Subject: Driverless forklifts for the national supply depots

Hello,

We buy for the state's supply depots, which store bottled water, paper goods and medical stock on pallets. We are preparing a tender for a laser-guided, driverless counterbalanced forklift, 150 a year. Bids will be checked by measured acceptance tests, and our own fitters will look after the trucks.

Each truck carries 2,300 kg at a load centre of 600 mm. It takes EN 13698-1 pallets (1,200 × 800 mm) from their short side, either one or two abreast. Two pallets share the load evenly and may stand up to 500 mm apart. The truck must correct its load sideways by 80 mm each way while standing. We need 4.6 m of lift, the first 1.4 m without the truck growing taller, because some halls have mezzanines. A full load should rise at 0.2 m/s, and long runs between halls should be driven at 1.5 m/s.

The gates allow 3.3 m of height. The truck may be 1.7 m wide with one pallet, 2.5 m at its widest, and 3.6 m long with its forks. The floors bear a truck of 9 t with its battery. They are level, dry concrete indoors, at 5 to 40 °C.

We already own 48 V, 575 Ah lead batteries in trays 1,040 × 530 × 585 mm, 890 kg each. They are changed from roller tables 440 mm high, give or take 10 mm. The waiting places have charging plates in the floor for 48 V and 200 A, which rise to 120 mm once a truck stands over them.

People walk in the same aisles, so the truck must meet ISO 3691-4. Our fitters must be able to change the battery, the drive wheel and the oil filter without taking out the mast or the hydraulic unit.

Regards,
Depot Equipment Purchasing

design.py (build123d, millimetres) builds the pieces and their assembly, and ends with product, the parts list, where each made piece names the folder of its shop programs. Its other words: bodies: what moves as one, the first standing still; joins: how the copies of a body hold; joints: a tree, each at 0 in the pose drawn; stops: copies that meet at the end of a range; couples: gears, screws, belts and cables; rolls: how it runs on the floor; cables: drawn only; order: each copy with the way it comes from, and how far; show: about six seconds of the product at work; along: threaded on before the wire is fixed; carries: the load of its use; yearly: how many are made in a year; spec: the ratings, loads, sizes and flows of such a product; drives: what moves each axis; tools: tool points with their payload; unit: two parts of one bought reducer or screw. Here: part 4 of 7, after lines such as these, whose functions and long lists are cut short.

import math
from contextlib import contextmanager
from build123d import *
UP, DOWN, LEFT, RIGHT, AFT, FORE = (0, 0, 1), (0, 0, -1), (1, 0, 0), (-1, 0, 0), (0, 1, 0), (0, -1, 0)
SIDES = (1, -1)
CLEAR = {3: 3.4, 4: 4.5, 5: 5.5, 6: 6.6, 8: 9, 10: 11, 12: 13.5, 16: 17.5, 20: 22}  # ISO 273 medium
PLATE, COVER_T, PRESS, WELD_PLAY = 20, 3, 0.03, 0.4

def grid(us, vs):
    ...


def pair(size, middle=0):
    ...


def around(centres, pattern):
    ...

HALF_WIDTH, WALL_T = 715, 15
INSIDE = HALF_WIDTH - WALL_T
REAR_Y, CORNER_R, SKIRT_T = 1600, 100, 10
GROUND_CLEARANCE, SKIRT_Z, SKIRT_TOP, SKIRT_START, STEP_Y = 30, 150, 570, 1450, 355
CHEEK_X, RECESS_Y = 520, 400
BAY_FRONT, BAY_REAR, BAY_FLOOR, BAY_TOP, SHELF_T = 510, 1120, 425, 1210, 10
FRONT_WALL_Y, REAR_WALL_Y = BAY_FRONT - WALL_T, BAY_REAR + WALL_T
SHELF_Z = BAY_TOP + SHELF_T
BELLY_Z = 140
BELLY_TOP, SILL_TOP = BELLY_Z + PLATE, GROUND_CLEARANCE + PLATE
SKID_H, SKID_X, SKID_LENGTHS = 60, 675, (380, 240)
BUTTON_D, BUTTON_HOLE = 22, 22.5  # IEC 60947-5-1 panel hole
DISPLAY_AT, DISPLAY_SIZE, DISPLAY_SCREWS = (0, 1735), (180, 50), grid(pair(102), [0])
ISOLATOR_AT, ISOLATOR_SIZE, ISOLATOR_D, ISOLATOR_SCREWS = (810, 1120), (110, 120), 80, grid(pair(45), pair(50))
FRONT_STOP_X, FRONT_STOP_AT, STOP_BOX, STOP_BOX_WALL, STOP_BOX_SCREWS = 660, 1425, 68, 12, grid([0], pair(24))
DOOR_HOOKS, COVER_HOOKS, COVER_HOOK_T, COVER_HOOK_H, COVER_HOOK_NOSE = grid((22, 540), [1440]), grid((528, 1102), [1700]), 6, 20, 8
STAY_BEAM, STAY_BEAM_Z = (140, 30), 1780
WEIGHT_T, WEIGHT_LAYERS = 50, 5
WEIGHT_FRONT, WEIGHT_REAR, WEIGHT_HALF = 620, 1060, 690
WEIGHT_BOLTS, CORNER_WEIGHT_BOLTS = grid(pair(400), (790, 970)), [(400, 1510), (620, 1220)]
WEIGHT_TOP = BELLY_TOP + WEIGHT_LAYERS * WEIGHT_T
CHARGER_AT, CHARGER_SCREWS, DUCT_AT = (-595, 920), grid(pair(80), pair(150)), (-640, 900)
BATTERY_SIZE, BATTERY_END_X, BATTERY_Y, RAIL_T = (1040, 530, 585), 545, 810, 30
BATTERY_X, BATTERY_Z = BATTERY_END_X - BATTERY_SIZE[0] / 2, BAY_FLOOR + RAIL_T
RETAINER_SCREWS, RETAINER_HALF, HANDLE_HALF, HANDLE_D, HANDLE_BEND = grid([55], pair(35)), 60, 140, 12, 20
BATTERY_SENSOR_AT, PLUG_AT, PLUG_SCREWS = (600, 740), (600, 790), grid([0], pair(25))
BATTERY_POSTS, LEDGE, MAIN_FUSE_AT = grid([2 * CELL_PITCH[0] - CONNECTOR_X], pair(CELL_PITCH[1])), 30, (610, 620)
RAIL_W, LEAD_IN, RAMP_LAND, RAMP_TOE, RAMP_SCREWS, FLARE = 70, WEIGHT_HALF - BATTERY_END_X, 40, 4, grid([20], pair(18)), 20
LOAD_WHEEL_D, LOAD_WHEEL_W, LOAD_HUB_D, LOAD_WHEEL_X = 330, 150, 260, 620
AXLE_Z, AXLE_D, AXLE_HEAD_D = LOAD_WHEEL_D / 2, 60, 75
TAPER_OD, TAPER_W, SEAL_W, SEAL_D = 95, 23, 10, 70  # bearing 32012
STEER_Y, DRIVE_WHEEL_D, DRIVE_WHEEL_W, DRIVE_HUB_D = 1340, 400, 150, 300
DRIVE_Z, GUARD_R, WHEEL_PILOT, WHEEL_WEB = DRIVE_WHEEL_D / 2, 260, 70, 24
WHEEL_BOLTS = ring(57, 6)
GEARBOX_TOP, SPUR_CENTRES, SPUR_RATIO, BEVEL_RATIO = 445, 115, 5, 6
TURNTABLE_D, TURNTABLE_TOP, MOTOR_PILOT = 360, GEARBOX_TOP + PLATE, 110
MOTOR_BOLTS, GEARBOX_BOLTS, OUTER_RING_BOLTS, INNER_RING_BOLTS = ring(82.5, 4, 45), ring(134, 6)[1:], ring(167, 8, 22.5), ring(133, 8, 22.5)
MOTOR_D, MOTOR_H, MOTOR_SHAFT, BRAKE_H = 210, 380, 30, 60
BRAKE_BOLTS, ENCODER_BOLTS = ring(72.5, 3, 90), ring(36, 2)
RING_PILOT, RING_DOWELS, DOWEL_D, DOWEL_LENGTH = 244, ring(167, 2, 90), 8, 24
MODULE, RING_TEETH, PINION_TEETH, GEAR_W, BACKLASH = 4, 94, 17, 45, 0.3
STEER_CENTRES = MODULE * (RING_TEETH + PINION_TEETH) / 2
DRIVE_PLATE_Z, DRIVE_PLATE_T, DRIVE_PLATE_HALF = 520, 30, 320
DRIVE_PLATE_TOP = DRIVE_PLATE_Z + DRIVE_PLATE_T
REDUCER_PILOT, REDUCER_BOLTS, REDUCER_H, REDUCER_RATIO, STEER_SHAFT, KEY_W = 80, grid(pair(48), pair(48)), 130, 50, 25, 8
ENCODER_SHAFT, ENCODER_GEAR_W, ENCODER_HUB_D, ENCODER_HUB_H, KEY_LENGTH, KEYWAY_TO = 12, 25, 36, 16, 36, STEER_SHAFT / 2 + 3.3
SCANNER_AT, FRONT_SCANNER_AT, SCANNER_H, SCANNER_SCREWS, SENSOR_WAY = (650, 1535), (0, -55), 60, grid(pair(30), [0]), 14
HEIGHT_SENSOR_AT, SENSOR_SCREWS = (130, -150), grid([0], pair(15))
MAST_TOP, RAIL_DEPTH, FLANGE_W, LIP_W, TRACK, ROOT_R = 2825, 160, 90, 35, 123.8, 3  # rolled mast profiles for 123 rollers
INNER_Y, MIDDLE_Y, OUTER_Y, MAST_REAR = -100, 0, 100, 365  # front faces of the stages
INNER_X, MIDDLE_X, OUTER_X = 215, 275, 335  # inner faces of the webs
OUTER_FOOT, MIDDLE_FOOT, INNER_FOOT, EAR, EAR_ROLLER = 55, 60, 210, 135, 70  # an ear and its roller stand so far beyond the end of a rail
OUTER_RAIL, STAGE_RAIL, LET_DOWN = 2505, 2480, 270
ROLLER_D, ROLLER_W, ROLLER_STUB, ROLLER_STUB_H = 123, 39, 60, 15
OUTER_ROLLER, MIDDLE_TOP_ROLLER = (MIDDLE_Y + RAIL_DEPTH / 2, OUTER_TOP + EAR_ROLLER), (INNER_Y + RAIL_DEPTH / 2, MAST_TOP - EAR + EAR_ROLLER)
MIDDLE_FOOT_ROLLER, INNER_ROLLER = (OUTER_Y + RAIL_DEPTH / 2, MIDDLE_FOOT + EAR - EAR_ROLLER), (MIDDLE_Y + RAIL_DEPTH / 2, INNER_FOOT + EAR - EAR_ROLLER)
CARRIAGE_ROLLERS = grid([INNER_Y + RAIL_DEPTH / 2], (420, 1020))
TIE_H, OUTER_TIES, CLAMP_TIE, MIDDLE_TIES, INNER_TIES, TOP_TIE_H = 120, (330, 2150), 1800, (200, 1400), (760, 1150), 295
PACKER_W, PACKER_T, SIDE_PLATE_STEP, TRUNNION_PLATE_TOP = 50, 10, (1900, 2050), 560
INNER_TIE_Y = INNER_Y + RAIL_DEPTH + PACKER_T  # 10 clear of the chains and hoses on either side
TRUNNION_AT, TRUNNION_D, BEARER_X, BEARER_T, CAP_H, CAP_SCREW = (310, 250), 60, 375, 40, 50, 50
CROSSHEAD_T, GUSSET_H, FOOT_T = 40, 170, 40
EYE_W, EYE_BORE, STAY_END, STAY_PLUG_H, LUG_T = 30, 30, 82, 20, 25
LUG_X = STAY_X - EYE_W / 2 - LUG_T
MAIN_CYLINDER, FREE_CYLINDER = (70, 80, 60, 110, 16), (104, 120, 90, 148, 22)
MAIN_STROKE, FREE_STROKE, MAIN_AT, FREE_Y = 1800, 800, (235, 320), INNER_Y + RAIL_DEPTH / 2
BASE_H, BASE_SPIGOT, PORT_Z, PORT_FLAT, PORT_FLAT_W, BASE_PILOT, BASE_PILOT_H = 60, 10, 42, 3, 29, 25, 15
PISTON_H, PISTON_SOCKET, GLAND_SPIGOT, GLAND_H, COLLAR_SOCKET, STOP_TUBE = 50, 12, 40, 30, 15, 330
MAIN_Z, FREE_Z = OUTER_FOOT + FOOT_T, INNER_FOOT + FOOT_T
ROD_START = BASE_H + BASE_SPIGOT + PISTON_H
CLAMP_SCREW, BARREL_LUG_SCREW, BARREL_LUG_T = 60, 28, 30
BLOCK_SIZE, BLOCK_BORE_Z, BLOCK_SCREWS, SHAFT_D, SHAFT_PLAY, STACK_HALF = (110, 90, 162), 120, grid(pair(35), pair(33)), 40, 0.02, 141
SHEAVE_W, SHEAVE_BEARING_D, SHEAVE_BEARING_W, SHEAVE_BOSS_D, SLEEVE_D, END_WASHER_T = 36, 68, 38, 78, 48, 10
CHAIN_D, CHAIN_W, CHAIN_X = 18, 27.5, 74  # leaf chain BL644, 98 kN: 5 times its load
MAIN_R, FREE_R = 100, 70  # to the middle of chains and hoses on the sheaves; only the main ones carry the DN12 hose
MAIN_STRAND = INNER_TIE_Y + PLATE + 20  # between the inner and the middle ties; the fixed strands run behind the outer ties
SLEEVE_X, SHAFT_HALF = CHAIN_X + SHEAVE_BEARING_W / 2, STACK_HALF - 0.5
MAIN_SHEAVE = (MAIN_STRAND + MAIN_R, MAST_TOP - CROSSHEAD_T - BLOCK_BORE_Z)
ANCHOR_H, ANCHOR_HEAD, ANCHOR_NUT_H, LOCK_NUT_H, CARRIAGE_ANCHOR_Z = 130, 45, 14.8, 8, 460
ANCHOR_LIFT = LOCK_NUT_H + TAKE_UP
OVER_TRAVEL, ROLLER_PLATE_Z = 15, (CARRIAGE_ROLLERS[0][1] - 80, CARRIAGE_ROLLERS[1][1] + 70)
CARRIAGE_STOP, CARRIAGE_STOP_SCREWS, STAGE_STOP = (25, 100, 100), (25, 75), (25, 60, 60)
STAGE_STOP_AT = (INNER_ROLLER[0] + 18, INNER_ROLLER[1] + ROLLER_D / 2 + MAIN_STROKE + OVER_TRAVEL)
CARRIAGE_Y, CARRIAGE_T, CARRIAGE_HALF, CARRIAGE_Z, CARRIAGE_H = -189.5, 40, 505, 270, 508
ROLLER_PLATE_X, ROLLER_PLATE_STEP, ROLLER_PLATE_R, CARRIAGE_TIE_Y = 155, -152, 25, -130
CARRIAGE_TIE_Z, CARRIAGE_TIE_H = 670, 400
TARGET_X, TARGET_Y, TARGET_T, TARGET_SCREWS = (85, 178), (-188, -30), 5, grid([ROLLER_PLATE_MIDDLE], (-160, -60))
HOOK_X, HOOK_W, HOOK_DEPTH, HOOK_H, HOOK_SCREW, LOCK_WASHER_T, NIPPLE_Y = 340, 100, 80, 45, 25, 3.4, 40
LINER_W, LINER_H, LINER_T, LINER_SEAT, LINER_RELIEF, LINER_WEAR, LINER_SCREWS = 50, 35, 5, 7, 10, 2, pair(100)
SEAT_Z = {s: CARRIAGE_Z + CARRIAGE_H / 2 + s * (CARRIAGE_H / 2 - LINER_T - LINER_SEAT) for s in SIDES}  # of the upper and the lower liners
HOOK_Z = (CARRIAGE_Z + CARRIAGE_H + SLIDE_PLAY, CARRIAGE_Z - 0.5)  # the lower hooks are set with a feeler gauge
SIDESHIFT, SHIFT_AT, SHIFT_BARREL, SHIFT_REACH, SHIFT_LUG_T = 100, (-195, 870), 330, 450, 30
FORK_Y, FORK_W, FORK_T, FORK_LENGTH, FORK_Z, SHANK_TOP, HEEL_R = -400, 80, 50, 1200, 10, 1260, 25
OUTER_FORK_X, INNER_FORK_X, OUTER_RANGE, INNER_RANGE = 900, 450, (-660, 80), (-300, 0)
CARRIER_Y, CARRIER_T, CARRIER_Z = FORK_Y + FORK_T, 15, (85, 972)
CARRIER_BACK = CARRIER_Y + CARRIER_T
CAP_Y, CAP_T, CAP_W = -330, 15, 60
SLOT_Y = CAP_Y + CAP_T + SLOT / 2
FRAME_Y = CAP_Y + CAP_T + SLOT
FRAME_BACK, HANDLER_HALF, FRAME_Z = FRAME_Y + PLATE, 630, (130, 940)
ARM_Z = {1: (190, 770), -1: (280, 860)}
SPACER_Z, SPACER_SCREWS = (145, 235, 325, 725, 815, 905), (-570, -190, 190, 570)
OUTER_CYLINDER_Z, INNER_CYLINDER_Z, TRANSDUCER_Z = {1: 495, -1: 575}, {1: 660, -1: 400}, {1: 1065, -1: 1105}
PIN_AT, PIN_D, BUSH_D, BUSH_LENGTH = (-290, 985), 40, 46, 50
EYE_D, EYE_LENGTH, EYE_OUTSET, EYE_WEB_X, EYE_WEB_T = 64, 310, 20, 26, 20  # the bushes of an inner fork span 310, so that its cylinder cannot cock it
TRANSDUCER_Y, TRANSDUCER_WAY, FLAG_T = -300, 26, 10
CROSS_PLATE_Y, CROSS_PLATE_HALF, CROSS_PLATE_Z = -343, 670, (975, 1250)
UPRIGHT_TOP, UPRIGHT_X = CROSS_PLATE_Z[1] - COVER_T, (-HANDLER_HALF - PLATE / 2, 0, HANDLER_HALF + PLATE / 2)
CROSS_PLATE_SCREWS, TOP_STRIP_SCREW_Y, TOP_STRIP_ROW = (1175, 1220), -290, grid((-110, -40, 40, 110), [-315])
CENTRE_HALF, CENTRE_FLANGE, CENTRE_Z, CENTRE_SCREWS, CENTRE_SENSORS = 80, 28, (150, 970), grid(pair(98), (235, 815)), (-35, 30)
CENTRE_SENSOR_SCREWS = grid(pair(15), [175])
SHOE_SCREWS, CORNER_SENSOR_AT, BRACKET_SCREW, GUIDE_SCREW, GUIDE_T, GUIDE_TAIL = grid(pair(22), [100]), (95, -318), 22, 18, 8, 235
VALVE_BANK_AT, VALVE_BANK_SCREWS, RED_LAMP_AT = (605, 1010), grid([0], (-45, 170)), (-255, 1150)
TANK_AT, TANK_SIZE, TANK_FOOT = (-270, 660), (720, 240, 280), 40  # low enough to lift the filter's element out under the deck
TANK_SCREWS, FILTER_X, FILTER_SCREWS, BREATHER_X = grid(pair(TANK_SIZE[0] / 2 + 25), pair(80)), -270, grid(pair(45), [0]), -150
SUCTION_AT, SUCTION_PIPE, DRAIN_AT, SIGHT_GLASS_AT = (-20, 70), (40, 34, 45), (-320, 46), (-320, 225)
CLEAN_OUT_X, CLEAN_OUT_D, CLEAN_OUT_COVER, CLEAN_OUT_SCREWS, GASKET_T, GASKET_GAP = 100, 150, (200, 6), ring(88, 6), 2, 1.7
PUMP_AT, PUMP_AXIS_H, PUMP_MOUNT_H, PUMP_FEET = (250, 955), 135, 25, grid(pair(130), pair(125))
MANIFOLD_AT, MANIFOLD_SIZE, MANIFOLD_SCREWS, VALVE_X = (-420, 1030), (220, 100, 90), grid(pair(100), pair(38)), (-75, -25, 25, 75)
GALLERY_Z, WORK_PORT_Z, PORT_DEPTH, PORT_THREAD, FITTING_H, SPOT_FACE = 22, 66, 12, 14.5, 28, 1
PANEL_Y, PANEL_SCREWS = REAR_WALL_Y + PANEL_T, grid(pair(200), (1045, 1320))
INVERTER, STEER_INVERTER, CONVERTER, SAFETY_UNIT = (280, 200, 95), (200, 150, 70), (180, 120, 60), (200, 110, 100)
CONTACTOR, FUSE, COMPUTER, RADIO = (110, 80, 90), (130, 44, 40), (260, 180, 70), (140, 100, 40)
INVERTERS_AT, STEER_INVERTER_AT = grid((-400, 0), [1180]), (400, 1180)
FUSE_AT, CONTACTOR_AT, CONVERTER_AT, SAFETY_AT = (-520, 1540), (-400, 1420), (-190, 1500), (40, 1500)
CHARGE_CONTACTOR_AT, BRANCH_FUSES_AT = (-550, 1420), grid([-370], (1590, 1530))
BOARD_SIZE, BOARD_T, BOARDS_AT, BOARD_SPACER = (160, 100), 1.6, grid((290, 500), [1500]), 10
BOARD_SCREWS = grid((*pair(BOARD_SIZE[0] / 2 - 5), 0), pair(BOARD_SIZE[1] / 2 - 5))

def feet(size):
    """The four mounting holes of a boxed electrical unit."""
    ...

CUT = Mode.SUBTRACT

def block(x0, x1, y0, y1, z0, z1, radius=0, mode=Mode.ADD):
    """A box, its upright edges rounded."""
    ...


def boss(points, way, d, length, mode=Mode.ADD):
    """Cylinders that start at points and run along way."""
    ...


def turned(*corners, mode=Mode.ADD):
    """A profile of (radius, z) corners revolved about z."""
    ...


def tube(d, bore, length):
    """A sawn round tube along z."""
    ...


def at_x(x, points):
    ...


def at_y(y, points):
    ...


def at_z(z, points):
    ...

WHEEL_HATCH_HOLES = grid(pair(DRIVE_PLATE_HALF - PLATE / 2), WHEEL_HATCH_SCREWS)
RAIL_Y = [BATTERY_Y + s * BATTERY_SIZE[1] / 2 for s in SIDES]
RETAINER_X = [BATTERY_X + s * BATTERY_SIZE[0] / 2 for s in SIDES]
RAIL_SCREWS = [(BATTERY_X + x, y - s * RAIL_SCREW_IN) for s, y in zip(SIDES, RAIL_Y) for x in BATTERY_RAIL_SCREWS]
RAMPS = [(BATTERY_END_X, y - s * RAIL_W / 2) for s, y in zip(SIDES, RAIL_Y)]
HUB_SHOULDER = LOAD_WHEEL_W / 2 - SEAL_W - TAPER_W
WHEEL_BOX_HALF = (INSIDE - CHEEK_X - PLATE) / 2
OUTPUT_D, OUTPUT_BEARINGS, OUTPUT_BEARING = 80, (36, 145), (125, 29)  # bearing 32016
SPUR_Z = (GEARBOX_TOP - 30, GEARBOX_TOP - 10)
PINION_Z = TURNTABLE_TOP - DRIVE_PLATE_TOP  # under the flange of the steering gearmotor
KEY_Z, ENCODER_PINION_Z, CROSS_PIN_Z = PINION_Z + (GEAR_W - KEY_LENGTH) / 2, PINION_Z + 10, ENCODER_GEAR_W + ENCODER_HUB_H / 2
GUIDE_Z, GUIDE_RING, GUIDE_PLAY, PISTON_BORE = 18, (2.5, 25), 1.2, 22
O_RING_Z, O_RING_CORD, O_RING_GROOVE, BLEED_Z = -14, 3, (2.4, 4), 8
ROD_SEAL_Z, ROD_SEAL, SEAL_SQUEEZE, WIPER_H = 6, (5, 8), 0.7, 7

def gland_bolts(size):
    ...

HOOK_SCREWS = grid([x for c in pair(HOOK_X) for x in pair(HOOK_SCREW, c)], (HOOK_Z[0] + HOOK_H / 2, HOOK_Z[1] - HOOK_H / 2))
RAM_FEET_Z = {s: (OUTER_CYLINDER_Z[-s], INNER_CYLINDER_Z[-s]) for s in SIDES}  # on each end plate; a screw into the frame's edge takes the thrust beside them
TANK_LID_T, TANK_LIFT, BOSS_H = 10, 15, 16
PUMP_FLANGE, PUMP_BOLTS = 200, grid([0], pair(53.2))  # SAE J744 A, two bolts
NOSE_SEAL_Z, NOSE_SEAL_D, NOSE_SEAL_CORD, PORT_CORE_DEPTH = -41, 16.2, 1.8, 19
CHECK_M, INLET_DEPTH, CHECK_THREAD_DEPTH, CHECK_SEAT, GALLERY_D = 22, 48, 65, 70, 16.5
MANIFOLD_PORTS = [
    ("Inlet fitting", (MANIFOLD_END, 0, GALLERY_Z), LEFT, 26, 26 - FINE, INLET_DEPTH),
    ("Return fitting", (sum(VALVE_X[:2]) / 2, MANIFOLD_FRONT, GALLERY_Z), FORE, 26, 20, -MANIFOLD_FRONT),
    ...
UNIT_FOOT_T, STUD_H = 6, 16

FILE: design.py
def make_stop_box():
    half = STOP_BOX / 2
    with BuildPart() as part:
        block(-half, half, -half, half, 0, STOP_BOX, 7)
        block(4 - half, half - STOP_BOX_WALL, -18, 18, 4, STOP_BOX - 4, 3, CUT)
        boss([(0, 0, 0)], UP, SENSOR_WAY, 4, CUT)
        boss([(half, 0, half)], RIGHT, BUTTON_D, STOP_BOX_WALL, CUT)
        boss(at_z(0, STOP_BOX_SCREWS), UP, 4, 10, CUT)
    return part.part


def make_display():
    x, y = DISPLAY_SIZE[0] / 2, DISPLAY_SIZE[1] / 2
    with BuildPart() as part:
        block(-x, x, -y, y, -35, 0, 2)
        block(-x - 20, x + 20, -y - 6, y + 6, 0, 5, 5)
        block(-x + 5, x - 5, -y + 5, y - 5, 4, 5, 2, CUT)
        boss(at_z(0, DISPLAY_SCREWS), UP, CLEAR[4], 5, CUT)
    return part.part


def make_isolator():
    with BuildPart() as part:
        block(*pair(-ISOLATOR_SIZE[0] / 2), *pair(-ISOLATOR_SIZE[1] / 2), 0, 6, 6)
        boss([(0, 0, 0)], DOWN, ISOLATOR_D, 70)
        boss(at_z(-70, grid(pair(22), [0])), DOWN, 16, STUD_H)
        boss([(0, 0, 6)], UP, 56, 10)
        block(-10, 10, -40, 40, 16, 38, 8)  # handle
        boss(at_z(0, ISOLATOR_SCREWS), UP, CLEAR[5], 6, CUT)
    return part.part


def make_door_latch():
    with BuildPart() as part:
        with BuildSketch():
            SlotOverall(84, 28)
        extrude(amount=7)
        chamfer(part.faces().sort_by(Axis.Z)[-1].edges(), 2)
        boss([(0, 0, 0)], DOWN, 8, 14)
    return part.part


# ---------------------------------------------------------------- Standard screws and nuts


def key_socket(top, m):
    with BuildSketch(Plane.XY.offset(top)) as socket:
        RegularPolygon(0.33 * m, 6, major_radius=False)
    extrude(socket.sketch, -0.35 * m, mode=CUT)


def shank(m, length):
    return [(m / 2, 0.1 * m - length), (0.4 * m, -length), (0, -length)]


def make_cap_screw(m, length):  # ISO 4762
    head = {3: 5.5, 4: 7, 5: 8.5, 6: 10, 8: 13, 10: 16, 12: 18, 16: 24, 20: 30}[m] / 2
    with BuildPart() as part:
        turned((0, m), (head - 0.1 * m, m), (head, 0.9 * m), (head, 0), (m / 2, 0), *shank(m, length))
        key_socket(m, m)
    return part.part


def make_countersunk_screw(m, length):  # ISO 10642
    with BuildPart() as part:
        turned((0, 0), (1.12 * m, 0), (m / 2, -0.62 * m), *shank(m, length))
        key_socket(0, m)
    return part.part


def make_button_screw(m, length):  # ISO 7380
    head, height = {4: 7.6, 5: 9.5, 6: 10.5}[m] / 2, 0.55 * m
    with BuildPart() as part:
        turned((0, height), (0.42 * m, height), (0.85 * head, 0.5 * height), (head, 0.15 * height), (head, 0), (m / 2, 0), *shank(m, length))
        key_socket(height, m)
    return part.part


def make_nut(m, flats, height):
    with BuildPart() as part:
        with BuildSketch():
            RegularPolygon(flats / 2, 6, major_radius=False)
            Circle(m / 2, mode=CUT)
        extrude(amount=height)
    return part.part


def make_anchor_nut():
    return make_nut(16, 24, ANCHOR_NUT_H)


def make_anchor_lock_nut():
    return make_nut(16, 24, LOCK_NUT_H)


def make_weld_nut_m4():
    return make_nut(4, 9, 3.5)


def make_weld_nut_m5():
    return make_nut(5, 10, 4)


def make_nut_m5():
    return make_nut(5, 8, 4.7)


def make_lock_washer():
    return tube(25.4, 17, LOCK_WASHER_T)


def make_stay_nut():
    return make_nut(24, 36, 12)


# ---------------------------------------------------------------- Where each copy stands, in the order of assembly

PLACES, BODIES, JOINS, ORDER, SCREWS = {}, {"chassis": []}, [], [], {}
bench = {"steps": ORDER, "body": "chassis"}
SCREW_KINDS = {"Screw": "ISO4762", "Countersunk screw": "ISO10642", "Button screw": "ISO7380"}
FLIP, CLEAR_OF_TRUCK = Rot(0, 180, 0), 3200


def side(x):
    """For a plate drawn in y and z that grows from x to the left."""
    return Plane.YZ.offset(x).location


def sided(s, inner, thickness):
    """The same for either side of the truck, by the plate's inner face."""
    return side(inner if s > 0 else -inner - thickness)


def across(y):
    """For a plate drawn in x and z that grows forward from y."""
    return Plane.XZ.offset(-y).location


def facing(point, way, x_dir=None):
    return Plane(point, x_dir=x_dir or (AFT if abs(way[0]) > 0.9 else LEFT), z_dir=way).location


def spots(place, points, z=0):
    """A piece's hole pattern, in the truck's coordinates."""
    return [tuple((place * Pos(u, v, z)).position) for u, v in points]


def axis_of(place, sense=1):
    return tuple(round(sense * v, 6) + 0 for v in Plane(place).z_dir)


def copy(piece, place, body=None):
    PLACES.setdefault(piece, []).append(place)
    name = f"{piece}-{len(PLACES[piece])}"
    BODIES.setdefault(body or bench["body"], []).append(name)
    return name


def put(names, way, travel=CLEAR_OF_TRUCK, **more):
    """One step of the order. way: the direction that it comes from, a path outward, or how it is made in place."""
    how = {"in_place": way} if isinstance(way, str) else {"path": way} if isinstance(way, list) else {"from": way, "travel": travel}
    bench["steps"].append({"put": names, **how, **more})


def join(name, **kinds):
    JOINS.extend([name, other, kind] for kind, others in kinds.items() for other in ([others] if isinstance(others, str) else others))


def fit(piece, place, way=UP, body=None, **joins):
    name = copy(piece, place, body)
    put([name], way)
    join(name, **joins)
    return name


def fit_unit(way, *parts):
    """The parts of one bought unit go in together."""
    names = [copy(*part) for part in parts]
    put(names, way)
    return names


def screws(kind, m, length, points, way, lift=10, then=()):
    """Screws whose heads bear at points and look along way; then: the rest of their way out."""
    piece = f"{kind} M{m}x{length}"
    SCREWS[piece] = f"{SCREW_KINDS[kind]} M{m}x{length}"
    put([copy(piece, facing(point, way)) for point in points], [tuple(Vector(way) * (length + lift)), *then] if then else way, length + lift)


@contextmanager
def moving(body):
    outer, bench["body"] = bench["body"], body
    yield
    bench["body"] = outer


@contextmanager
def group(name, way):
    """What is fitted inside is built aside, and then comes in as one."""
    outer, bench["steps"] = bench["steps"], []
    yield
    outer.append({"group": name, "steps": bench["steps"]})
    bench["steps"] = outer
    put([f"@{name}"], way)


def hand(s):
    return "left" if s > 0 else "right"


def out(s):
    return (s, 0, 0)


def scanner(place, way, sheet, kind="Screw", length=16):
    """A safety scanner, screwed through a sheet of that thickness from behind."""
    fit("Scanner", place, way)
    screws(kind, 5, length, spots(place, SCANNER_SCREWS, -sheet), axis_of(place, -1))


def weld_nuts(m, points, way, sheet):
    """Nuts on the hidden face of a sheet that is too thin to tap."""
    for point in points:
        name = copy(f"Weld nut M{m}", facing(point, way))
        put([name], way, 20)
        join(name, weld=sheet)


def in_panel(piece, place, nut="Button nut", sheet=COVER_T):
    fit(piece, place, axis_of(place))
    fit(nut, place * Pos(0, 0, -sheet) * FLIP, axis_of(place, -1))


def boxed(piece, place, size, length=16, way=None):
    fit(piece, place, way or axis_of(place))
    screws("Screw", 5, length, spots(place, feet(size), UNIT_FOOT_T), axis_of(place), *((size[2], [tuple(Vector(way) * 400)]) if way else ()))


def cover_hooks(points, inward, cover):
    along = Vector(inward).cross(Vector(UP))
    for point in points:
        fit("Cover hook", facing(Vector(point) - along * COVER_HOOK_T / 2, along, inward), inward, weld=cover)


def unhooked(way, first=0):
    """The path of a cover off its hooks."""
    return [*([tuple(Vector(way) * first)] if first else []), (0, 0, COVER_HOOK_NOSE + 1), tuple(Vector(way) * 400)]


def weld_chassis():
    belly = fit("Belly plate", Pos(0, 0, BELLY_Z))
    front = fit("Front bulkhead", across(BAY_FRONT), weld=belly)
    sill = fit("Sill", Pos(0, 0, GROUND_CLEARANCE), FORE, weld=front)
    rear = fit("Rear bulkhead", across(REAR_WALL_Y), weld=belly)
    fit("Ledge", side(40 - WEIGHT_HALF) * Pos(BAY_FRONT + LEDGE / 2, WEIGHT_TOP - LEDGE / 2), weld=front)
    shelf = fit("Shelf", Pos(0, 0, BAY_TOP), weld=[front, rear])
    webs = [fit("Drive web", sided(s, DRIVE_PLATE_HALF - PLATE, PLATE), weld=[belly, rear]) for s in SIDES]
    drive_plate = fit("Drive plate", Pos(0, STEER_Y, DRIVE_PLATE_Z), weld=[*webs, rear])
    beam = fit("Stay beam", side(-INSIDE) * Pos(REAR_WALL_Y + STAY_BEAM[0] / 2, STAY_BEAM_Z + STAY_BEAM[1] / 2), AFT, weld=rear)
    sides = []
    for s in SIDES:
        fit("Mast bearer", sided(s, BEARER_X, BEARER_T) * Pos(*TRUNNION_AT), weld=[sill, front])
        cheek = fit("Cheek", sided(s, CHEEK_X, PLATE), weld=[sill, front])
        fender = fit("Fender", sided(s, CHEEK_X + PLATE, 2 * WHEEL_BOX_HALF), out(s), weld=cheek)
        sides.append(fit(f"{hand(s).title()} side plate", sided(s, INSIDE, WALL_T), out(s), weld=[belly, front, rear, shelf, fender, beam]))
        fit("Deck lug", sided(s, LUG_X, LUG_T), weld=beam)
        skid_z = BELLY_Z - SKID_H / 2
        fit("Front skid", across(STEP_Y + 5 + SKID_LENGTHS[0]) * Pos(s * SKID_X, skid_z), DOWN, weld=belly)
        fit("Rear skid", across(SKIRT_START) * Pos(s * SKID_X, skid_z), DOWN, weld=belly)
        fit("Rear skid", sided(s, GUARD_R + 40, SKID_LENGTHS[1]) * Pos(REAR_Y - 40, skid_z), DOWN, weld=belly)
        fit("Scanner guard", Pos(s * SCANNER_AT[0], SCANNER_AT[1], BELLY_Z) * Rot(0, 0, 90 - s * 45), DOWN, weld=belly)
    skirt = fit("Rear skirt", Pos(0, 0, SKIRT_Z), AFT, weld=[*sides, belly, drive_plate])
    fit("Rear frame", across(REAR_Y), weld=skirt)


MAIN_FUSE = facing((*MAIN_FUSE_AT, BAY_TOP), DOWN)


def fill_chassis():
    """Floor scanners, charging contacts, counterweights and the battery's floor."""
    for s in SIDES:
        scanner(facing((s * SCANNER_AT[0], SCANNER_AT[1], BELLY_Z), DOWN), (s * 0.7071, 0.7071, 0), PLATE, length=30)
    scanner(Pos(*FRONT_SCANNER_AT, SILL_TOP), UP, PLATE, "Countersunk screw", 30)
    fit("Height sensor", Pos(*HEIGHT_SENSOR_AT, SILL_TOP))
    screws("Countersunk screw", 4, 30, at_z(GROUND_CLEARANCE, around([HEIGHT_SENSOR_AT], SENSOR_SCREWS)), DOWN)
    contacts = facing((*CHARGER_AT, BELLY_Z), DOWN)
    fit("Charging contacts", contacts, DOWN)
    screws("Screw", 8, 25, spots(contacts, CHARGER_SCREWS, 10), DOWN)
    layers = [BELLY_TOP + k * WEIGHT_T for k in range(WEIGHT_LAYERS)]
    for z in layers:
        fit("Counterweight", Pos(0, 0, z), [(0, 0, BAY_FLOOR + 50 - z), (1500, 0, 0)])
    with group("battery floor", [(0, 0, 60), (1500, 0, 0)]):
        floor = fit("Battery floor", Pos(0, 0, WEIGHT_TOP))
        for s, y in zip(SIDES, RAIL_Y):
            fit("Battery guide", Pos(BATTERY_END_X, y, BAY_FLOOR + RAIL_T) * Rot(90 - 90 * s, 0, 0) * Pos(0, 0, -RAIL_T), weld=floor)
    screws("Screw", 12, 280, at_z(BAY_FLOOR, WEIGHT_BOLTS), UP)
    for s in SIDES:
        bolts, by_the_door = [(s * x, y) for x, y in CORNER_WEIGHT_BOLTS], [(-s * 260, 0, 0), (0, 900, 0)]
        for z in layers:
            fit("Corner weight", Pos(0, 0, z) if s > 0 else Pos(0, 0, z + WEIGHT_T) * FLIP, [(0, 0, 700 - z), *by_the_door])
        put([copy("Axle washer", Pos(*at, WEIGHT_TOP)) for at in bolts], [(0, 0, 300), *by_the_door])
        screws("Screw", 16, 280, at_z(WEIGHT_TOP + 10, bolts), UP, 250, by_the_door)
    for s, y in zip(SIDES, RAIL_Y):
        fit("Battery rail", facing((BATTERY_X, y, BATTERY_Z), out(s), (0, s, 0)), [(0, 0, 70), (1500, 0, 0)])
    for x, y in RAMPS:
        fit("Battery ramp", facing((x, y, BAY_FLOOR), FORE), LEFT)
    screws("Countersunk screw", 8, 40, at_z(BATTERY_Z, RAIL_SCREWS + around(RAMPS, RAMP_SCREWS)), UP)
    retain(-1)
    sensor = facing((BATTERY_SENSOR_AT[0], BAY_FRONT, BATTERY_SENSOR_AT[1]), AFT)
    fit("Battery sensor", sensor, LEFT)
    screws("Screw", 4, 30, spots(sensor, SENSOR_SCREWS, 22), AFT)
    fit("Battery plug", facing((*PLUG_AT, BAY_TOP), DOWN), LEFT)
    screws("Screw", 6, 20, at_z(SHELF_Z, around([PLUG_AT], PLUG_SCREWS)), UP)
    boxed("Main fuse", MAIN_FUSE, FUSE, way=LEFT)


def retain(s):
    place = Pos(RETAINER_X[s < 0], BATTERY_Y, BAY_FLOOR) * Rot(0, 0, 90 - 90 * s)
    with group(f"{hand(s)} retainer", [(0, 0, 30), (s * 300, 0, 0)]):
        retainer = fit("Battery retainer", place)
        fit("Retainer handle", place * Pos(0, 0, HANDLE_D / 2), weld=retainer)
    screws("Screw", 10, 20, spots(place, RETAINER_SCREWS, 8), UP, 100)


def fit_load_wheel(s):
    middle = facing((s * LOAD_WHEEL_X, 0, AXLE_Z), out(s))
    with group(f"{hand(s)} load wheel", DOWN):
        with moving(f"{hand(s)} wheel"):
            hub = fit("Load hub", middle)
            fit("Load tyre", middle, out(s), press=hub)
        for second, end in enumerate((middle, middle * FLIP)):
            seat, way = end * Pos(0, 0, HUB_SHOULDER), axis_of(end)
            if second:
                fit("Distance sleeve", middle, way)
            cup, _ = fit_unit(way, ("Wheel bearing cup", seat, f"{hand(s)} wheel"), ("Wheel bearing cone", seat))
            join(cup, press=hub)
            fit("Wheel seal", seat * Pos(0, 0, TAPER_W), way, f"{hand(s)} wheel", press=hub)
            fit("Wheel spacer", seat * Pos(0, 0, TAPER_W), way)
    fit("Load axle", facing((s * HALF_WIDTH, 0, AXLE_Z), out(-s)), out(s))
    fit("Axle washer", facing((s * CHEEK_X, 0, AXLE_Z), out(-s)), FORE)
    screws("Screw", 16, 40, [(s * (CHEEK_X - 10), 0, AXLE_Z)], out(-s))


def fit_drive_unit():
    axis = Pos(0, STEER_Y, 0)
    motor, wheel = axis * Pos(0, 0, TURNTABLE_TOP), facing((0, STEER_Y, DRIVE_Z), LEFT)
    with moving("steering"), group("drive unit", DOWN):
        fit_unit(UP, ("Gearbox case", axis), ("Gearbox output", wheel, "drive wheel"), ("Gearbox seal", wheel * Pos(0, 0, 24)),
                 *(("Gearbox bearing", wheel * Pos(0, 0, x)) for x in OUTPUT_BEARINGS),
                 ("Gearbox countershaft", axis * Pos(SPUR_CENTRES, 0, 0), "countershaft"), ("Gearbox pinion", axis * Pos(0, 0, SPUR_Z[0]), "traction rotor"))
        with group("traction motor", UP):
            fit("Turntable", axis * Pos(0, 0, GEARBOX_TOP))
            fit_unit(UP, ("Traction stator", motor), ("Traction rotor", motor, "traction rotor"))
            screws("Countersunk screw", 10, 35, spots(axis, MOTOR_BOLTS, GEARBOX_TOP), DOWN)
        screws("Countersunk screw", 10, 35, spots(motor, GEARBOX_BOLTS), UP)
        with group("slewing ring", UP):
            gear, _ = fit_unit(UP, ("Slewing gear ring", motor), ("Slewing inner ring", motor, "chassis"))
            for point in spots(motor, RING_DOWELS, -DOWEL_LENGTH / 2):
                fit("Ring dowel", Pos(*point), DOWN, press=gear)
        screws("Screw", 10, 50, spots(motor, OUTER_RING_BOLTS, GEAR_W - 11), UP)
        brake = motor * Pos(0, 0, MOTOR_H)
        fit_unit(UP, ("Brake", brake), ("Brake disc", brake, "traction rotor"))
        screws("Screw", 8, 75, spots(brake, BRAKE_BOLTS, BRAKE_H), UP)
        fit("Traction encoder", brake * Pos(0, 0, BRAKE_H))
        screws("Screw", 4, 12, spots(brake, ENCODER_BOLTS, BRAKE_H + 4), UP)
        with moving("drive wheel"):
            with group("drive wheel", RIGHT):
                fit("Drive tyre", wheel, RIGHT, press=fit("Drive hub", wheel))
            screws("Screw", 12, 40, spots(wheel, WHEEL_BOLTS, -WHEEL_WEB), RIGHT)
    screws("Screw", 10, 50, spots(axis, INNER_RING_BOLTS, DRIVE_PLATE_TOP), UP, 750, [(0, 90, 0), (0, 0, 900)])

    gearmotor = Pos(-STEER_CENTRES, STEER_Y, DRIVE_PLATE_TOP) * Rot(0, 0, 180)
    with group("steering gearmotor", UP):
        stator = gearmotor * Pos(0, 0, REDUCER_H)
        fit_unit(UP, ("Steering reducer", gearmotor), ("Steering output", gearmotor, "steering pinion"), ("Steering stator", stator), ("Steering rotor", stator, "steering rotor"))
        with moving("steering pinion"):
            fit("Steering key", gearmotor * Pos(STEER_SHAFT / 2 - 0.5, 0, KEY_Z), RIGHT)
            fit("Steering pinion", gearmotor * Pos(0, 0, PINION_Z), DOWN)
            fit("Pinion washer", gearmotor * Pos(0, 0, PINION_Z - 4), DOWN)
            screws("Screw", 10, 25, spots(gearmotor, [(0, 0)], PINION_Z - 4), DOWN)
    screws("Screw", 10, 35, spots(gearmotor, REDUCER_BOLTS, 14), UP)
    encoder = Pos(STEER_CENTRES, STEER_Y, DRIVE_PLATE_TOP)
    with group("steering encoder", UP):
        _, shaft = fit_unit(UP, ("Steering encoder", encoder), ("Steering encoder shaft", encoder, "encoder pinion"))
        with moving("encoder pinion"):
            pinion = fit("Encoder pinion", encoder * Pos(0, 0, ENCODER_PINION_Z), DOWN)
            fit("Cross pin", encoder * facing((-ENCODER_HUB_D / 2, 0, ENCODER_PINION_Z + CROSS_PIN_Z), LEFT), LEFT, press=[shaft, pinion])
    screws("Screw", 10, 35, spots(encoder, REDUCER_BOLTS, 14), UP)

    with group("wheel hatch", AFT):
        hatch = fit("Wheel hatch", across(REAR_Y))
        wings = [fit("Guard wing", Pos(0, STEER_Y, SKIRT_Z) * (Location() if s > 0 else Pos(0, 0, SKIRT_T) * FLIP), FORE, weld=hatch) for s in SIDES]
        fit("Wheel guard", Pos(0, STEER_Y, GROUND_CLEARANCE), DOWN, weld=[hatch, *wings])
    screws("Countersunk screw", 8, 25, at_y(REAR_Y, WHEEL_HATCH_HOLES), AFT)


TANK, PUMP_MOTOR, MANIFOLD = Pos(*TANK_AT, SHELF_Z), Pos(*PUMP_AT, SHELF_Z + PUMP_MOUNT_H), Pos(*MANIFOLD_AT, SHELF_Z)
PUMP = PUMP_MOTOR * facing((-PUMP_FLANGE, 0, PUMP_AXIS_H), RIGHT, DOWN)
FILTER = TANK * Pos(FILTER_X, 0, TANK_SIZE[2] + TANK_LID_T)
SUCTION, DRAIN, SIGHT_GLASS = (TANK * facing((x, TANK_SIZE[1] / 2, z), AFT) for x, z in (SUCTION_AT, DRAIN_AT, SIGHT_GLASS_AT))

PORT_SEATS = [MANIFOLD * facing(mouth, way) * Pos(0, 0, -SPOT_FACE) for _, mouth, way, *_ in MANIFOLD_PORTS]
VALVE_SEATS = [MANIFOLD * Pos(x, 0, MANIFOLD_SIZE[2] - SPOT_FACE) for x in VALVE_X]


def fit_hydraulic_unit():
    with group("tank", UP):
        shell = fit("Tank shell", TANK)
        ends = [fit("Tank end", TANK * Rot(0, 0, 90 - 90 * s), out(s), weld=shell) for s in SIDES]
        wall = fit("Tank wall", TANK * Pos(0, COVER_T - TANK_SIZE[1] / 2, 0) * Rot(90, 0, 0), FORE, weld=[shell, *ends])
        fit("Suction pipe", SUCTION * Pos(0, 0, -5), AFT, weld=shell)
        for place in (DRAIN, SIGHT_GLASS):
            fit("Tank boss", place, AFT, weld=shell)
        fit("Tank lid", TANK * Pos(0, 0, TANK_SIZE[2]), weld=[shell, wall, *ends])
        fit("Drain plug", DRAIN * Pos(0, 0, BOSS_H), AFT)
        fit("Sight glass", SIGHT_GLASS * Pos(0, 0, BOSS_H), AFT)
        clean_out = FILTER * Pos(CLEAN_OUT_X - FILTER_X, 0, 0)
        fit("Clean-out gasket", clean_out)
        fit("Clean-out cover", clean_out * Pos(0, 0, GASKET_GAP))
        screws("Screw", 6, 16, spots(clean_out, CLEAN_OUT_SCREWS, GASKET_GAP + CLEAN_OUT_COVER[1]), UP)
        fit("Return filter", FILTER)
        screws("Screw", 8, 20, spots(FILTER, FILTER_SCREWS, 10), UP)
        fit("Breather", FILTER * Pos(BREATHER_X - FILTER_X, 0, 0))
    screws("Screw", 8, 12, spots(TANK, TANK_SCREWS, COVER_T), UP)
    for point in spots(PUMP_MOTOR, PUMP_FEET, -PUMP_MOUNT_H):
        fit("Rubber mount", Pos(*point))
    with group("pump set", UP):
        fit("Pump motor", PUMP_MOTOR)
        fit("Gear pump", PUMP, RIGHT)
        screws("Screw", 10, 30, spots(PUMP, PUMP_BOLTS, 14), RIGHT)
    screws("Screw", 10, 25, spots(PUMP_MOTOR, PUMP_FEET, 12), UP)
    with group("manifold", UP):
        fit("Lift manifold", MANIFOLD)
        fit("Check valve", PORT_SEATS[0] * Pos(0, 0, SPOT_FACE - CHECK_SEAT), LEFT)
        for (piece, *_), seat in zip(MANIFOLD_PORTS, PORT_SEATS):
            fit(piece, seat, axis_of(seat))
        for k, (piece, seat) in enumerate(zip(("Manual lowering valve", "Lowering valve", "Cartridge valve", "Cartridge valve"), VALVE_SEATS), 1):
            with group(f"cartridge {k}", UP):
                fit(piece, seat)
                fit("Cartridge seal", seat * Pos(0, 0, NOSE_SEAL_Z), "opened")
    screws("Screw", 8, 100, spots(MANIFOLD, MANIFOLD_SCREWS, MANIFOLD_SIZE[2]), UP)


def on_panel(at):
    return facing((at[0], PANEL_Y, at[1]), AFT, RIGHT)


def fit_electrical_panel():
    with group("electrical panel", [(0, 160, 0), (0, 0, 900)]):
        fit("Cooling plate", across(PANEL_Y))
        for at in INVERTERS_AT:
            boxed("Inverter", on_panel(at), INVERTER)
        for piece, at, size in (("Steering inverter", STEER_INVERTER_AT, STEER_INVERTER), ("Charge fuse", FUSE_AT, FUSE), ("Contactor", CONTACTOR_AT, CONTACTOR),
                                ("Contactor", CHARGE_CONTACTOR_AT, CONTACTOR), *(("Branch fuse", at, FUSE) for at in BRANCH_FUSES_AT),
                                ("Converter", CONVERTER_AT, CONVERTER), ("Safety controller", SAFETY_AT, SAFETY_UNIT)):
            boxed(piece, on_panel(at), size)
        for place in map(on_panel, BOARDS_AT):
            put([copy("Board spacer", place * Pos(*at)) for at in BOARD_SCREWS], AFT)
            fit("Output board", place * Pos(0, 0, BOARD_SPACER), AFT)
            screws("Screw", 3, 6, spots(place, BOARD_SCREWS, BOARD_SPACER + BOARD_T), AFT)
    screws("Screw", 8, 25, at_y(PANEL_Y, PANEL_SCREWS), AFT)


def roller(x, centre, s, plate, **more):
    """A mast roller on the face x of a plate; it looks along s, and its stub is welded in."""
    name = copy("Mast roller", facing((x, *centre), out(s)))
    put([name], out(s) if s * x > 0 else [(s * (ROLLER_STUB_H + 5), 0, 0), (0, 0, 400)], **more)
    join(name, weld=plate)


def anchors(y, z, thickness):
    """Each stands clear of its plate by the take-up, with a lock nut on the plate and two nuts under it."""
    for x in pair(CHAIN_X):
        with group(f"anchor {len(PLACES.get('Chain anchor', [])) + 1}", UP):
            fit("Chain anchor", Pos(x, y, z + ANCHOR_LIFT))
            fit("Anchor lock nut", Pos(x, y, z), DOWN)
        for nut, below in (("Anchor nut", 0), ("Anchor lock nut", ANCHOR_NUT_H)):
            fit(nut, Pos(x, y, z - thickness - below) * FLIP, [(0, 0, below + ANCHOR_LIFT - ANCHOR_H), (0, 500, 0)])


def stage_rail(s, x, y, foot):
    """An I rail on its ear; gives both."""
    rail = fit("Stage rail", Pos(s * (x + PLATE / 2), y + RAIL_DEPTH / 2, foot + EAR))
    return rail, fit("Foot ear", sided(s, x, PLATE) * Pos(y, foot), DOWN, weld=rail)


def tie(piece, half, y, z, **joins):
    return fit(piece, side(-half) * Pos(y + PLATE / 2, z + TIE_H / 2), AFT, **joins)


def lift_cylinder(kind, size, place, barrel, body, port_turn=0):
    """Welds a barrel and runs its rod in; the rod and piston belong to body. Gives the seat of its burst valve."""
    foot = place * Rot(0, 0, port_turn)
    end, sideways = place * Pos(0, 0, BASE_H + barrel), axis_of(place * facing((0, 0, 0), LEFT))
    top, low = end * Pos(0, 0, GLAND_SPIGOT), place * Pos(0, 0, ROD_START - PISTON_H)
    base = fit(f"{kind} base", foot)
    shell = fit(f"{kind} barrel", place * Pos(0, 0, BASE_H), weld=base)
    fit(f"{kind} collar", end, weld=shell)
    if size == FREE_CYLINDER:
        fit("Barrel lug", Pos(0, FREE_Y, INNER_TIES[1] + (TIE_H - BARREL_LUG_T) / 2), AFT, weld=shell)
    with moving(body), group(f"rod of {shell}", UP):
        piston = fit(f"{kind} piston", low)
        if size == FREE_CYLINDER:
            fit("Stop tube", low * Pos(0, 0, PISTON_H + PISTON_SOCKET), weld=piston)
        fit(f"{kind} rod", low * Pos(0, 0, PISTON_H))
        screws("Screw", 20, 55, spots(low, [(0, 0)], PISTON_BORE), DOWN)
        fit(f"{kind} guide ring", low * Pos(0, 0, GUIDE_Z), "opened")
    with group(f"gland of {shell}", UP):
        gland = fit(f"{kind} gland", top)
        fit(f"{kind} gland seal", top * Pos(0, 0, O_RING_Z), "opened")
        fit(f"{kind} rod seal", top * Pos(0, 0, ROD_SEAL_Z), "opened")
        fit(f"{kind} wiper", top * Pos(0, 0, GLAND_H - WIPER_H), press=gland)
    screws("Screw", 8, 50, spots(top, gland_bolts(size), GLAND_H), UP)
    fit("Bleed plug", end * facing((size[3] / 2 - 1, 0, BLEED_Z), LEFT), sideways)
    return foot * facing((size[1] / 2 - PORT_FLAT, 0, PORT_Z), LEFT)


def end_washer(place, length=30, way=None):
    fit("End washer", place, way or axis_of(place))
    screws("Countersunk screw", 12, length, spots(place, [(0, 0)], END_WASHER_T), axis_of(place))


def sheave_head(name, seat, way, chain_piece, hose_piece):
    """A block with two chain sheaves and two hose sheaves on one shaft."""
    with group(f"{name} head", way):
        fit("Sheave block", seat)
        middle = seat * Pos(0, 0, BLOCK_BORE_Z)
        fit("Sheave shaft", middle * facing((0, 0, 0), LEFT), LEFT)
        for s in SIDES:
            on_shaft, body = middle * facing((0, 0, 0), out(s)), f"{hand(s)} {name} sheave"
            with group(body, out(s)):
                sheave = fit(chain_piece, on_shaft * Pos(0, 0, CHAIN_X), body=body)
                _, outer = fit_unit(out(-s), ("Sheave bearing inner ring", on_shaft * Pos(0, 0, CHAIN_X)), ("Sheave bearing outer ring", on_shaft * Pos(0, 0, CHAIN_X), body))
                join(outer, press=sheave)
            fit("Sheave sleeve", on_shaft * Pos(0, 0, SLEEVE_X), out(s))
            fit(hose_piece, on_shaft, out(s), f"{hand(s)} {name} hose sheave")
            end_washer(on_shaft * Pos(0, 0, STACK_HALF))
    screws("Screw", 12, 180, spots(seat, BLOCK_SCREWS, BLOCK_SIZE[2]), axis_of(seat))


def weld_mast_stages():
    rear = OUTER_Y + RAIL_DEPTH
    foot, rails, side_plates = fit("Mast foot", Pos(0, 0, OUTER_FOOT)), [], []
    for s in SIDES:
        with group(f"{hand(s)} outer rail", out(s)):
            rails.append(fit("Outer rail", Pos(s * OUTER_X, OUTER_Y + RAIL_DEPTH / 2, OUTER_FOOT) * Rot(0, 0, 90 - 90 * s)))
            side_plates.append(fit("Mast side plate", sided(s, OUTER_X, PLATE), out(s), weld=rails[-1]))
            plate = fit("Trunnion plate", sided(s, OUTER_X, PLATE), AFT, weld=rails[-1])
            fit("Trunnion", facing((s * OUTER_X, *TRUNNION_AT), out(s)), out(s), weld=plate)
        join(foot, weld=[rails[-1], plate])
    tie("Outer tie", OUTER_X, rear, OUTER_TIES[0], weld=rails)
    tie("Clamp tie", OUTER_X, rear, CLAMP_TIE, weld=rails)
    upper = tie("Outer tie", OUTER_X, rear, OUTER_TIES[1], weld=rails + side_plates)
    strand = MAIN_SHEAVE[0] + MAIN_R
    fit("Main anchor bar", Pos(0, strand, OUTER_TIES[1] - PLATE), AFT, weld=upper)
    anchors(strand, OUTER_TIES[1], PLATE)

    with moving("middle stage"), group("middle stage", UP):
        rear, half = MIDDLE_Y + RAIL_DEPTH, MIDDLE_X + PLATE
        cross_tie, rails, ears, gussets = tie("Middle tie", half, rear, MIDDLE_TIES[0]), [], [], []
        for s in SIDES:
            with group(f"{hand(s)} middle rail", out(s)):
                rail, ear = stage_rail(s, MIDDLE_X, MIDDLE_Y, MIDDLE_FOOT)
                gussets.append(fit("Crosshead gusset", sided(s, MIDDLE_X, PLATE), weld=rail))
                fit("Stage stop", Pos(s * (MIDDLE_X - STAGE_STOP[0] / 2), *STAGE_STOP_AT), out(-s), weld=rail)
            rails.append(rail)
            ears.append(ear)
        join(cross_tie, weld=rails)
        tie("Middle tie", half, rear, MIDDLE_TIES[1], weld=rails)
        fit("Crosshead", Pos(0, 0, MAST_TOP - CROSSHEAD_T), weld=gussets)
        for s, ear, gusset in zip(SIDES, ears, gussets):
            roller(s * half, MIDDLE_FOOT_ROLLER, s, ear)
            roller(s * MIDDLE_X, MIDDLE_TOP_ROLLER, -s, gusset)
    for s, plate in zip(SIDES, side_plates):  # the middle stage is let down to bare their holes
        roller(s * OUTER_X, OUTER_ROLLER, -s, plate, aside={name: (0, 0, -LET_DOWN) for name in BODIES["middle stage"]})

    with moving("inner stage"), group("inner stage", DOWN):
        half, foot, rails, ears = INNER_X + PLATE, fit("Inner foot", Pos(0, 0, INNER_FOOT)), [], []
        for s in SIDES:
            with group(f"{hand(s)} inner rail", out(s)):
                rail, ear = stage_rail(s, INNER_X, INNER_Y, INNER_FOOT)
            join(ear, weld=foot)
            rails.append(rail)
            ears.append(ear)

        def packers(*levels):
            return [fit("Tie packer", Pos(s * (half - PACKER_W / 2 - 5), INNER_TIE_Y - PACKER_T / 2, z), AFT, weld=rail) for s, rail in zip(SIDES, rails) for z in levels]

        tie("Inner tie", half, INNER_TIE_Y, INNER_TIES[0], weld=packers(INNER_TIES[0]))
        upper = tie("Cylinder tie", half, INNER_TIE_Y, INNER_TIES[1], weld=packers(INNER_TIES[1]))
        fit("Inner head tie", across(INNER_TIE_Y + PLATE), AFT, weld=packers(MAST_TOP - (TOP_TIE_H + TIE_H) / 2))
        fit("Anchor bar", Pos(0, FREE_Y + FREE_R, INNER_TIES[1] - PLATE), AFT, weld=upper)
        for s, ear in zip(SIDES, ears):
            roller(s * half, INNER_ROLLER, s, ear)
        anchors(FREE_Y + FREE_R, INNER_TIES[1], PLATE)
        anchors(MAIN_STRAND, FREE_Z, FOOT_T)


def ram_place(s, y, z):
    """A handler cylinder that pushes toward s stands on the other side's end plate, its ports upward."""
    return facing((-s * HANDLER_HALF, y, z), out(s), UP)


def build_handler():
    frame = fit("Handler frame", across(FRAME_BACK))
    fit("Centre upright", side(-PLATE / 2), FORE, weld=frame)
    fit("Sideshift lug", side(SHIFT_REACH - ROLLER_PLATE_X), AFT, weld=frame)
    fit("Valve bank", facing((VALVE_BANK_AT[0], FRAME_BACK, VALVE_BANK_AT[1]), AFT, RIGHT), AFT)
    screws("Countersunk screw", 8, 35, at_y(FRAME_Y, around([VALVE_BANK_AT], VALVE_BANK_SCREWS)), FORE)
    for z in SPACER_Z:
        fit("Guide spacer", side(0) * Pos(SLOT_Y, z), FORE)
    for z in (*ARM_Z[1], *ARM_Z[-1]):
        fit("Guide liner", side(0) * Pos(SLOT_Y, z), FORE)
    for s in SIDES:
        for kind, z in (("Outer", OUTER_CYLINDER_Z[s]), ("Inner", INNER_CYLINDER_Z[s])):
            fit_unit(FORE, (f"{kind} fork cylinder", ram_place(s, SLOT_Y, z)), (f"{kind} fork rod", ram_place(s, SLOT_Y, z), f"{hand(s)} {kind.lower()} fork"))
        place = ram_place(s, TRANSDUCER_Y, TRANSDUCER_Z[s])
        fit_unit(out(-s), ("Fork position sensor", place), ("Fork position rod", place, f"{hand(s)} outer fork"))
    for z in SPACER_Z:
        fit("Guide cap", side(0) * Pos(CAP_Y + CAP_T / 2, z), FORE)
    screws("Countersunk screw", 12, 90, at_y(CAP_Y, grid(SPACER_SCREWS, SPACER_Z)), FORE)
    for s in SIDES:
        x = s * INNER_FORK_X
        with moving(f"{hand(s)} inner fork"):
            with group(f"{hand(s)} inner carrier", out(s)):
                carrier = fit("Inner carrier", Pos(x, 0, 0) * across(CARRIER_BACK))
                webs = [fit("Eye web", side(u - EYE_WEB_T / 2) * Pos(*PIN_AT), AFT, weld=carrier) for u in pair(EYE_WEB_X, x)]
                eye = fit("Fork eye", side(x + s * EYE_OUTSET) * Pos(*PIN_AT), LEFT, weld=webs)
                fit("Rod lug", side(x - PLATE / 2) * Pos(SLOT_Y, INNER_CYLINDER_Z[s]), AFT, weld=carrier)
                for end in SIDES:
                    fit("Fork bush", facing((x + s * EYE_OUTSET + end * EYE_LENGTH / 2, *PIN_AT), out(end)), out(end), press=eye)
                fit("Fork shoe", Pos(x, 0, 0), AFT)
                screws("Countersunk screw", 8, 35, at_y(CARRIER_Y, around([(x, 0)], SHOE_SCREWS)), FORE)
            screws("Screw", 12, 40, [(x + s * PLATE / 2, SLOT_Y, INNER_CYLINDER_Z[s])], out(s))
    fit("Fork pin", side(0) * Pos(*PIN_AT), LEFT)
    for s in SIDES:
        face = s * (HANDLER_HALF + PLATE)
        fit(f"{hand(s).title()} handler end", sided(s, HANDLER_HALF, PLATE), out(s))
        screws("Screw", 12, 40, at_x(face, grid([SLOT_Y], (*SPACER_Z, *RAM_FEET_Z[s]))), out(s))
        screws("Screw", 10, 40, at_x(face, grid([FRAME_Y + PLATE / 2], RAM_FEET_Z[s])), out(s))
        screws("Screw", 6, 30, [(face, TRANSDUCER_Y, TRANSDUCER_Z[-s])], out(s))
        end_washer(facing((face, *PIN_AT), out(s)))
    fit("Warning lamp", facing((-HANDLER_HALF - PLATE, *RED_LAMP_AT), RIGHT), RIGHT)
    for s in SIDES:
        x = s * OUTER_FORK_X
        with moving(f"{hand(s)} outer fork"):
            with group(f"{hand(s)} outer carrier", out(s)):
                carrier = fit("Outer carrier", Pos(x, 0, 0) * across(CARRIER_BACK))
                fit("Rod lug", side(x - PLATE / 2) * Pos(SLOT_Y, OUTER_CYLINDER_Z[s]), AFT, weld=carrier)
                fit(f"{hand(s).title()} flag", side(x - FLAG_T / 2), AFT, weld=carrier)
                for z in ARM_Z[s]:
                    fit("Arm", facing((x + s * FORK_W / 2, SLOT_Y, z), out(-s)), AFT, weld=carrier)
            screws("Screw", 12, 40, [(x + s * PLATE / 2, SLOT_Y, OUTER_CYLINDER_Z[s])], out(s))
            screws("Screw", 6, 20, [(x + s * FLAG_T / 2, TRANSDUCER_Y, TRANSDUCER_Z[s])], out(s))
    with group("top strip", UP):
        fit("Top strip", Pos(0, 0, UPRIGHT_TOP))
        screws("Button screw", 5, 12, at_z(CROSS_PLATE_Z[1], TOP_STRIP_ROW), UP)  # for the clips of the sensors' leads
        put([copy("Nut M5", facing(point, DOWN)) for point in at_z(UPRIGHT_TOP, TOP_STRIP_ROW)], DOWN, 20)
    screws("Button screw", 5, 12, at_z(CROSS_PLATE_Z[1], grid(UPRIGHT_X, [TOP_STRIP_SCREW_Y])), UP)
    fit("Cross plate", across(CROSS_PLATE_Y), FORE)
    screws("Button screw", 5, 12, at_y(CROSS_PLATE_Y - COVER_T, grid(UPRIGHT_X, CROSS_PLATE_SCREWS)), FORE)
    with group("centre plate", FORE):
        fit("Centre plate", Location())
        for piece, x in zip(("Pallet scanner", "Pallet camera"), CENTRE_SENSORS):
            fit(piece, facing((x, FORK_Y + COVER_T, 0), AFT, RIGHT), AFT)
        screws("Button screw", 4, 10, at_y(FORK_Y, around(grid(CENTRE_SENSORS, [0]), CENTRE_SENSOR_SCREWS)), FORE)
    screws("Button screw", 5, 12, at_y(CAP_Y - COVER_T, CENTRE_SCREWS), FORE)


def build_carriage():
    plate = fit("Carriage plate", across(CARRIAGE_Y))
    cheeks = [fit(f"{hand(s).title()} roller plate", sided(s, ROLLER_PLATE_X, PLATE), out(s), weld=plate) for s in SIDES]
    fit("Carriage anchor bar", Pos(0, 0, CARRIAGE_ANCHOR_Z - PLATE), AFT, weld=[plate, *cheeks])
    fit("Carriage tie", across(CARRIAGE_TIE_Y + PLATE) * Pos(0, CARRIAGE_TIE_Z + CARRIAGE_TIE_H / 2), AFT, weld=cheeks)
    anchors(FREE_Y - FREE_R, CARRIAGE_ANCHOR_Z, PLATE)
    fit("Height target", Pos(0, 0, ROLLER_PLATE_Z[0] - TARGET_T), DOWN)
    screws("Countersunk screw", 5, 16, at_z(ROLLER_PLATE_Z[0] - TARGET_T, TARGET_SCREWS), DOWN)
    for s, cheek in zip(SIDES, cheeks):
        for centre in CARRIAGE_ROLLERS:
            roller(s * (ROLLER_PLATE_X + PLATE), centre, s, cheek)
    for s, z in SEAT_Z.items():
        middle, heads = CARRIAGE_Y - CARRIAGE_T / 2, z + s * (LINER_SEAT + LINER_T - LINER_WEAR)
        for x in pair(HOOK_X):
            fit("Carriage liner", facing((x, middle + s * CARRIAGE_T / 2, z), LEFT, (0, s, 0)), (0, 0, s))
            screws("Countersunk screw", 8, 25, [(x + u, middle, heads) for u in LINER_SCREWS], (0, 0, s))
    place = facing((-ROLLER_PLATE_X, *SHIFT_AT), LEFT, UP)
    fit_unit(FORE, ("Sideshift cylinder", place), ("Sideshift rod", place, "handler"))
    screws("Screw", 16, 50, [(-ROLLER_PLATE_X - PLATE, *SHIFT_AT)], RIGHT)
    with moving("handler"):
        with group("handler", FORE):
            build_handler()
        for x in pair(HOOK_X):
            upper, lower = Pos(x, FRAME_BACK, HOOK_Z[0]), Pos(x, FRAME_BACK, HOOK_Z[1]) * FLIP
            for hook, way in ((upper, [(40, 0, 0), (0, 0, 700)] if x > 0 else UP), (lower, DOWN)):
                fit("Hook", hook, way)
                fit("Grease nipple", hook * Pos(0, NIPPLE_Y, HOOK_H), axis_of(hook))
        put([copy("Lock washer", facing(point, AFT)) for point in at_y(FRAME_BACK + HOOK_DEPTH, HOOK_SCREWS)], AFT, 100)
        screws("Screw", 16, 100, at_y(FRAME_BACK + HOOK_DEPTH + LOCK_WASHER_T, HOOK_SCREWS), AFT)
        screws("Screw", 16, 50, [(SHIFT_REACH - ROLLER_PLATE_X + SHIFT_LUG_T, *SHIFT_AT)], LEFT)
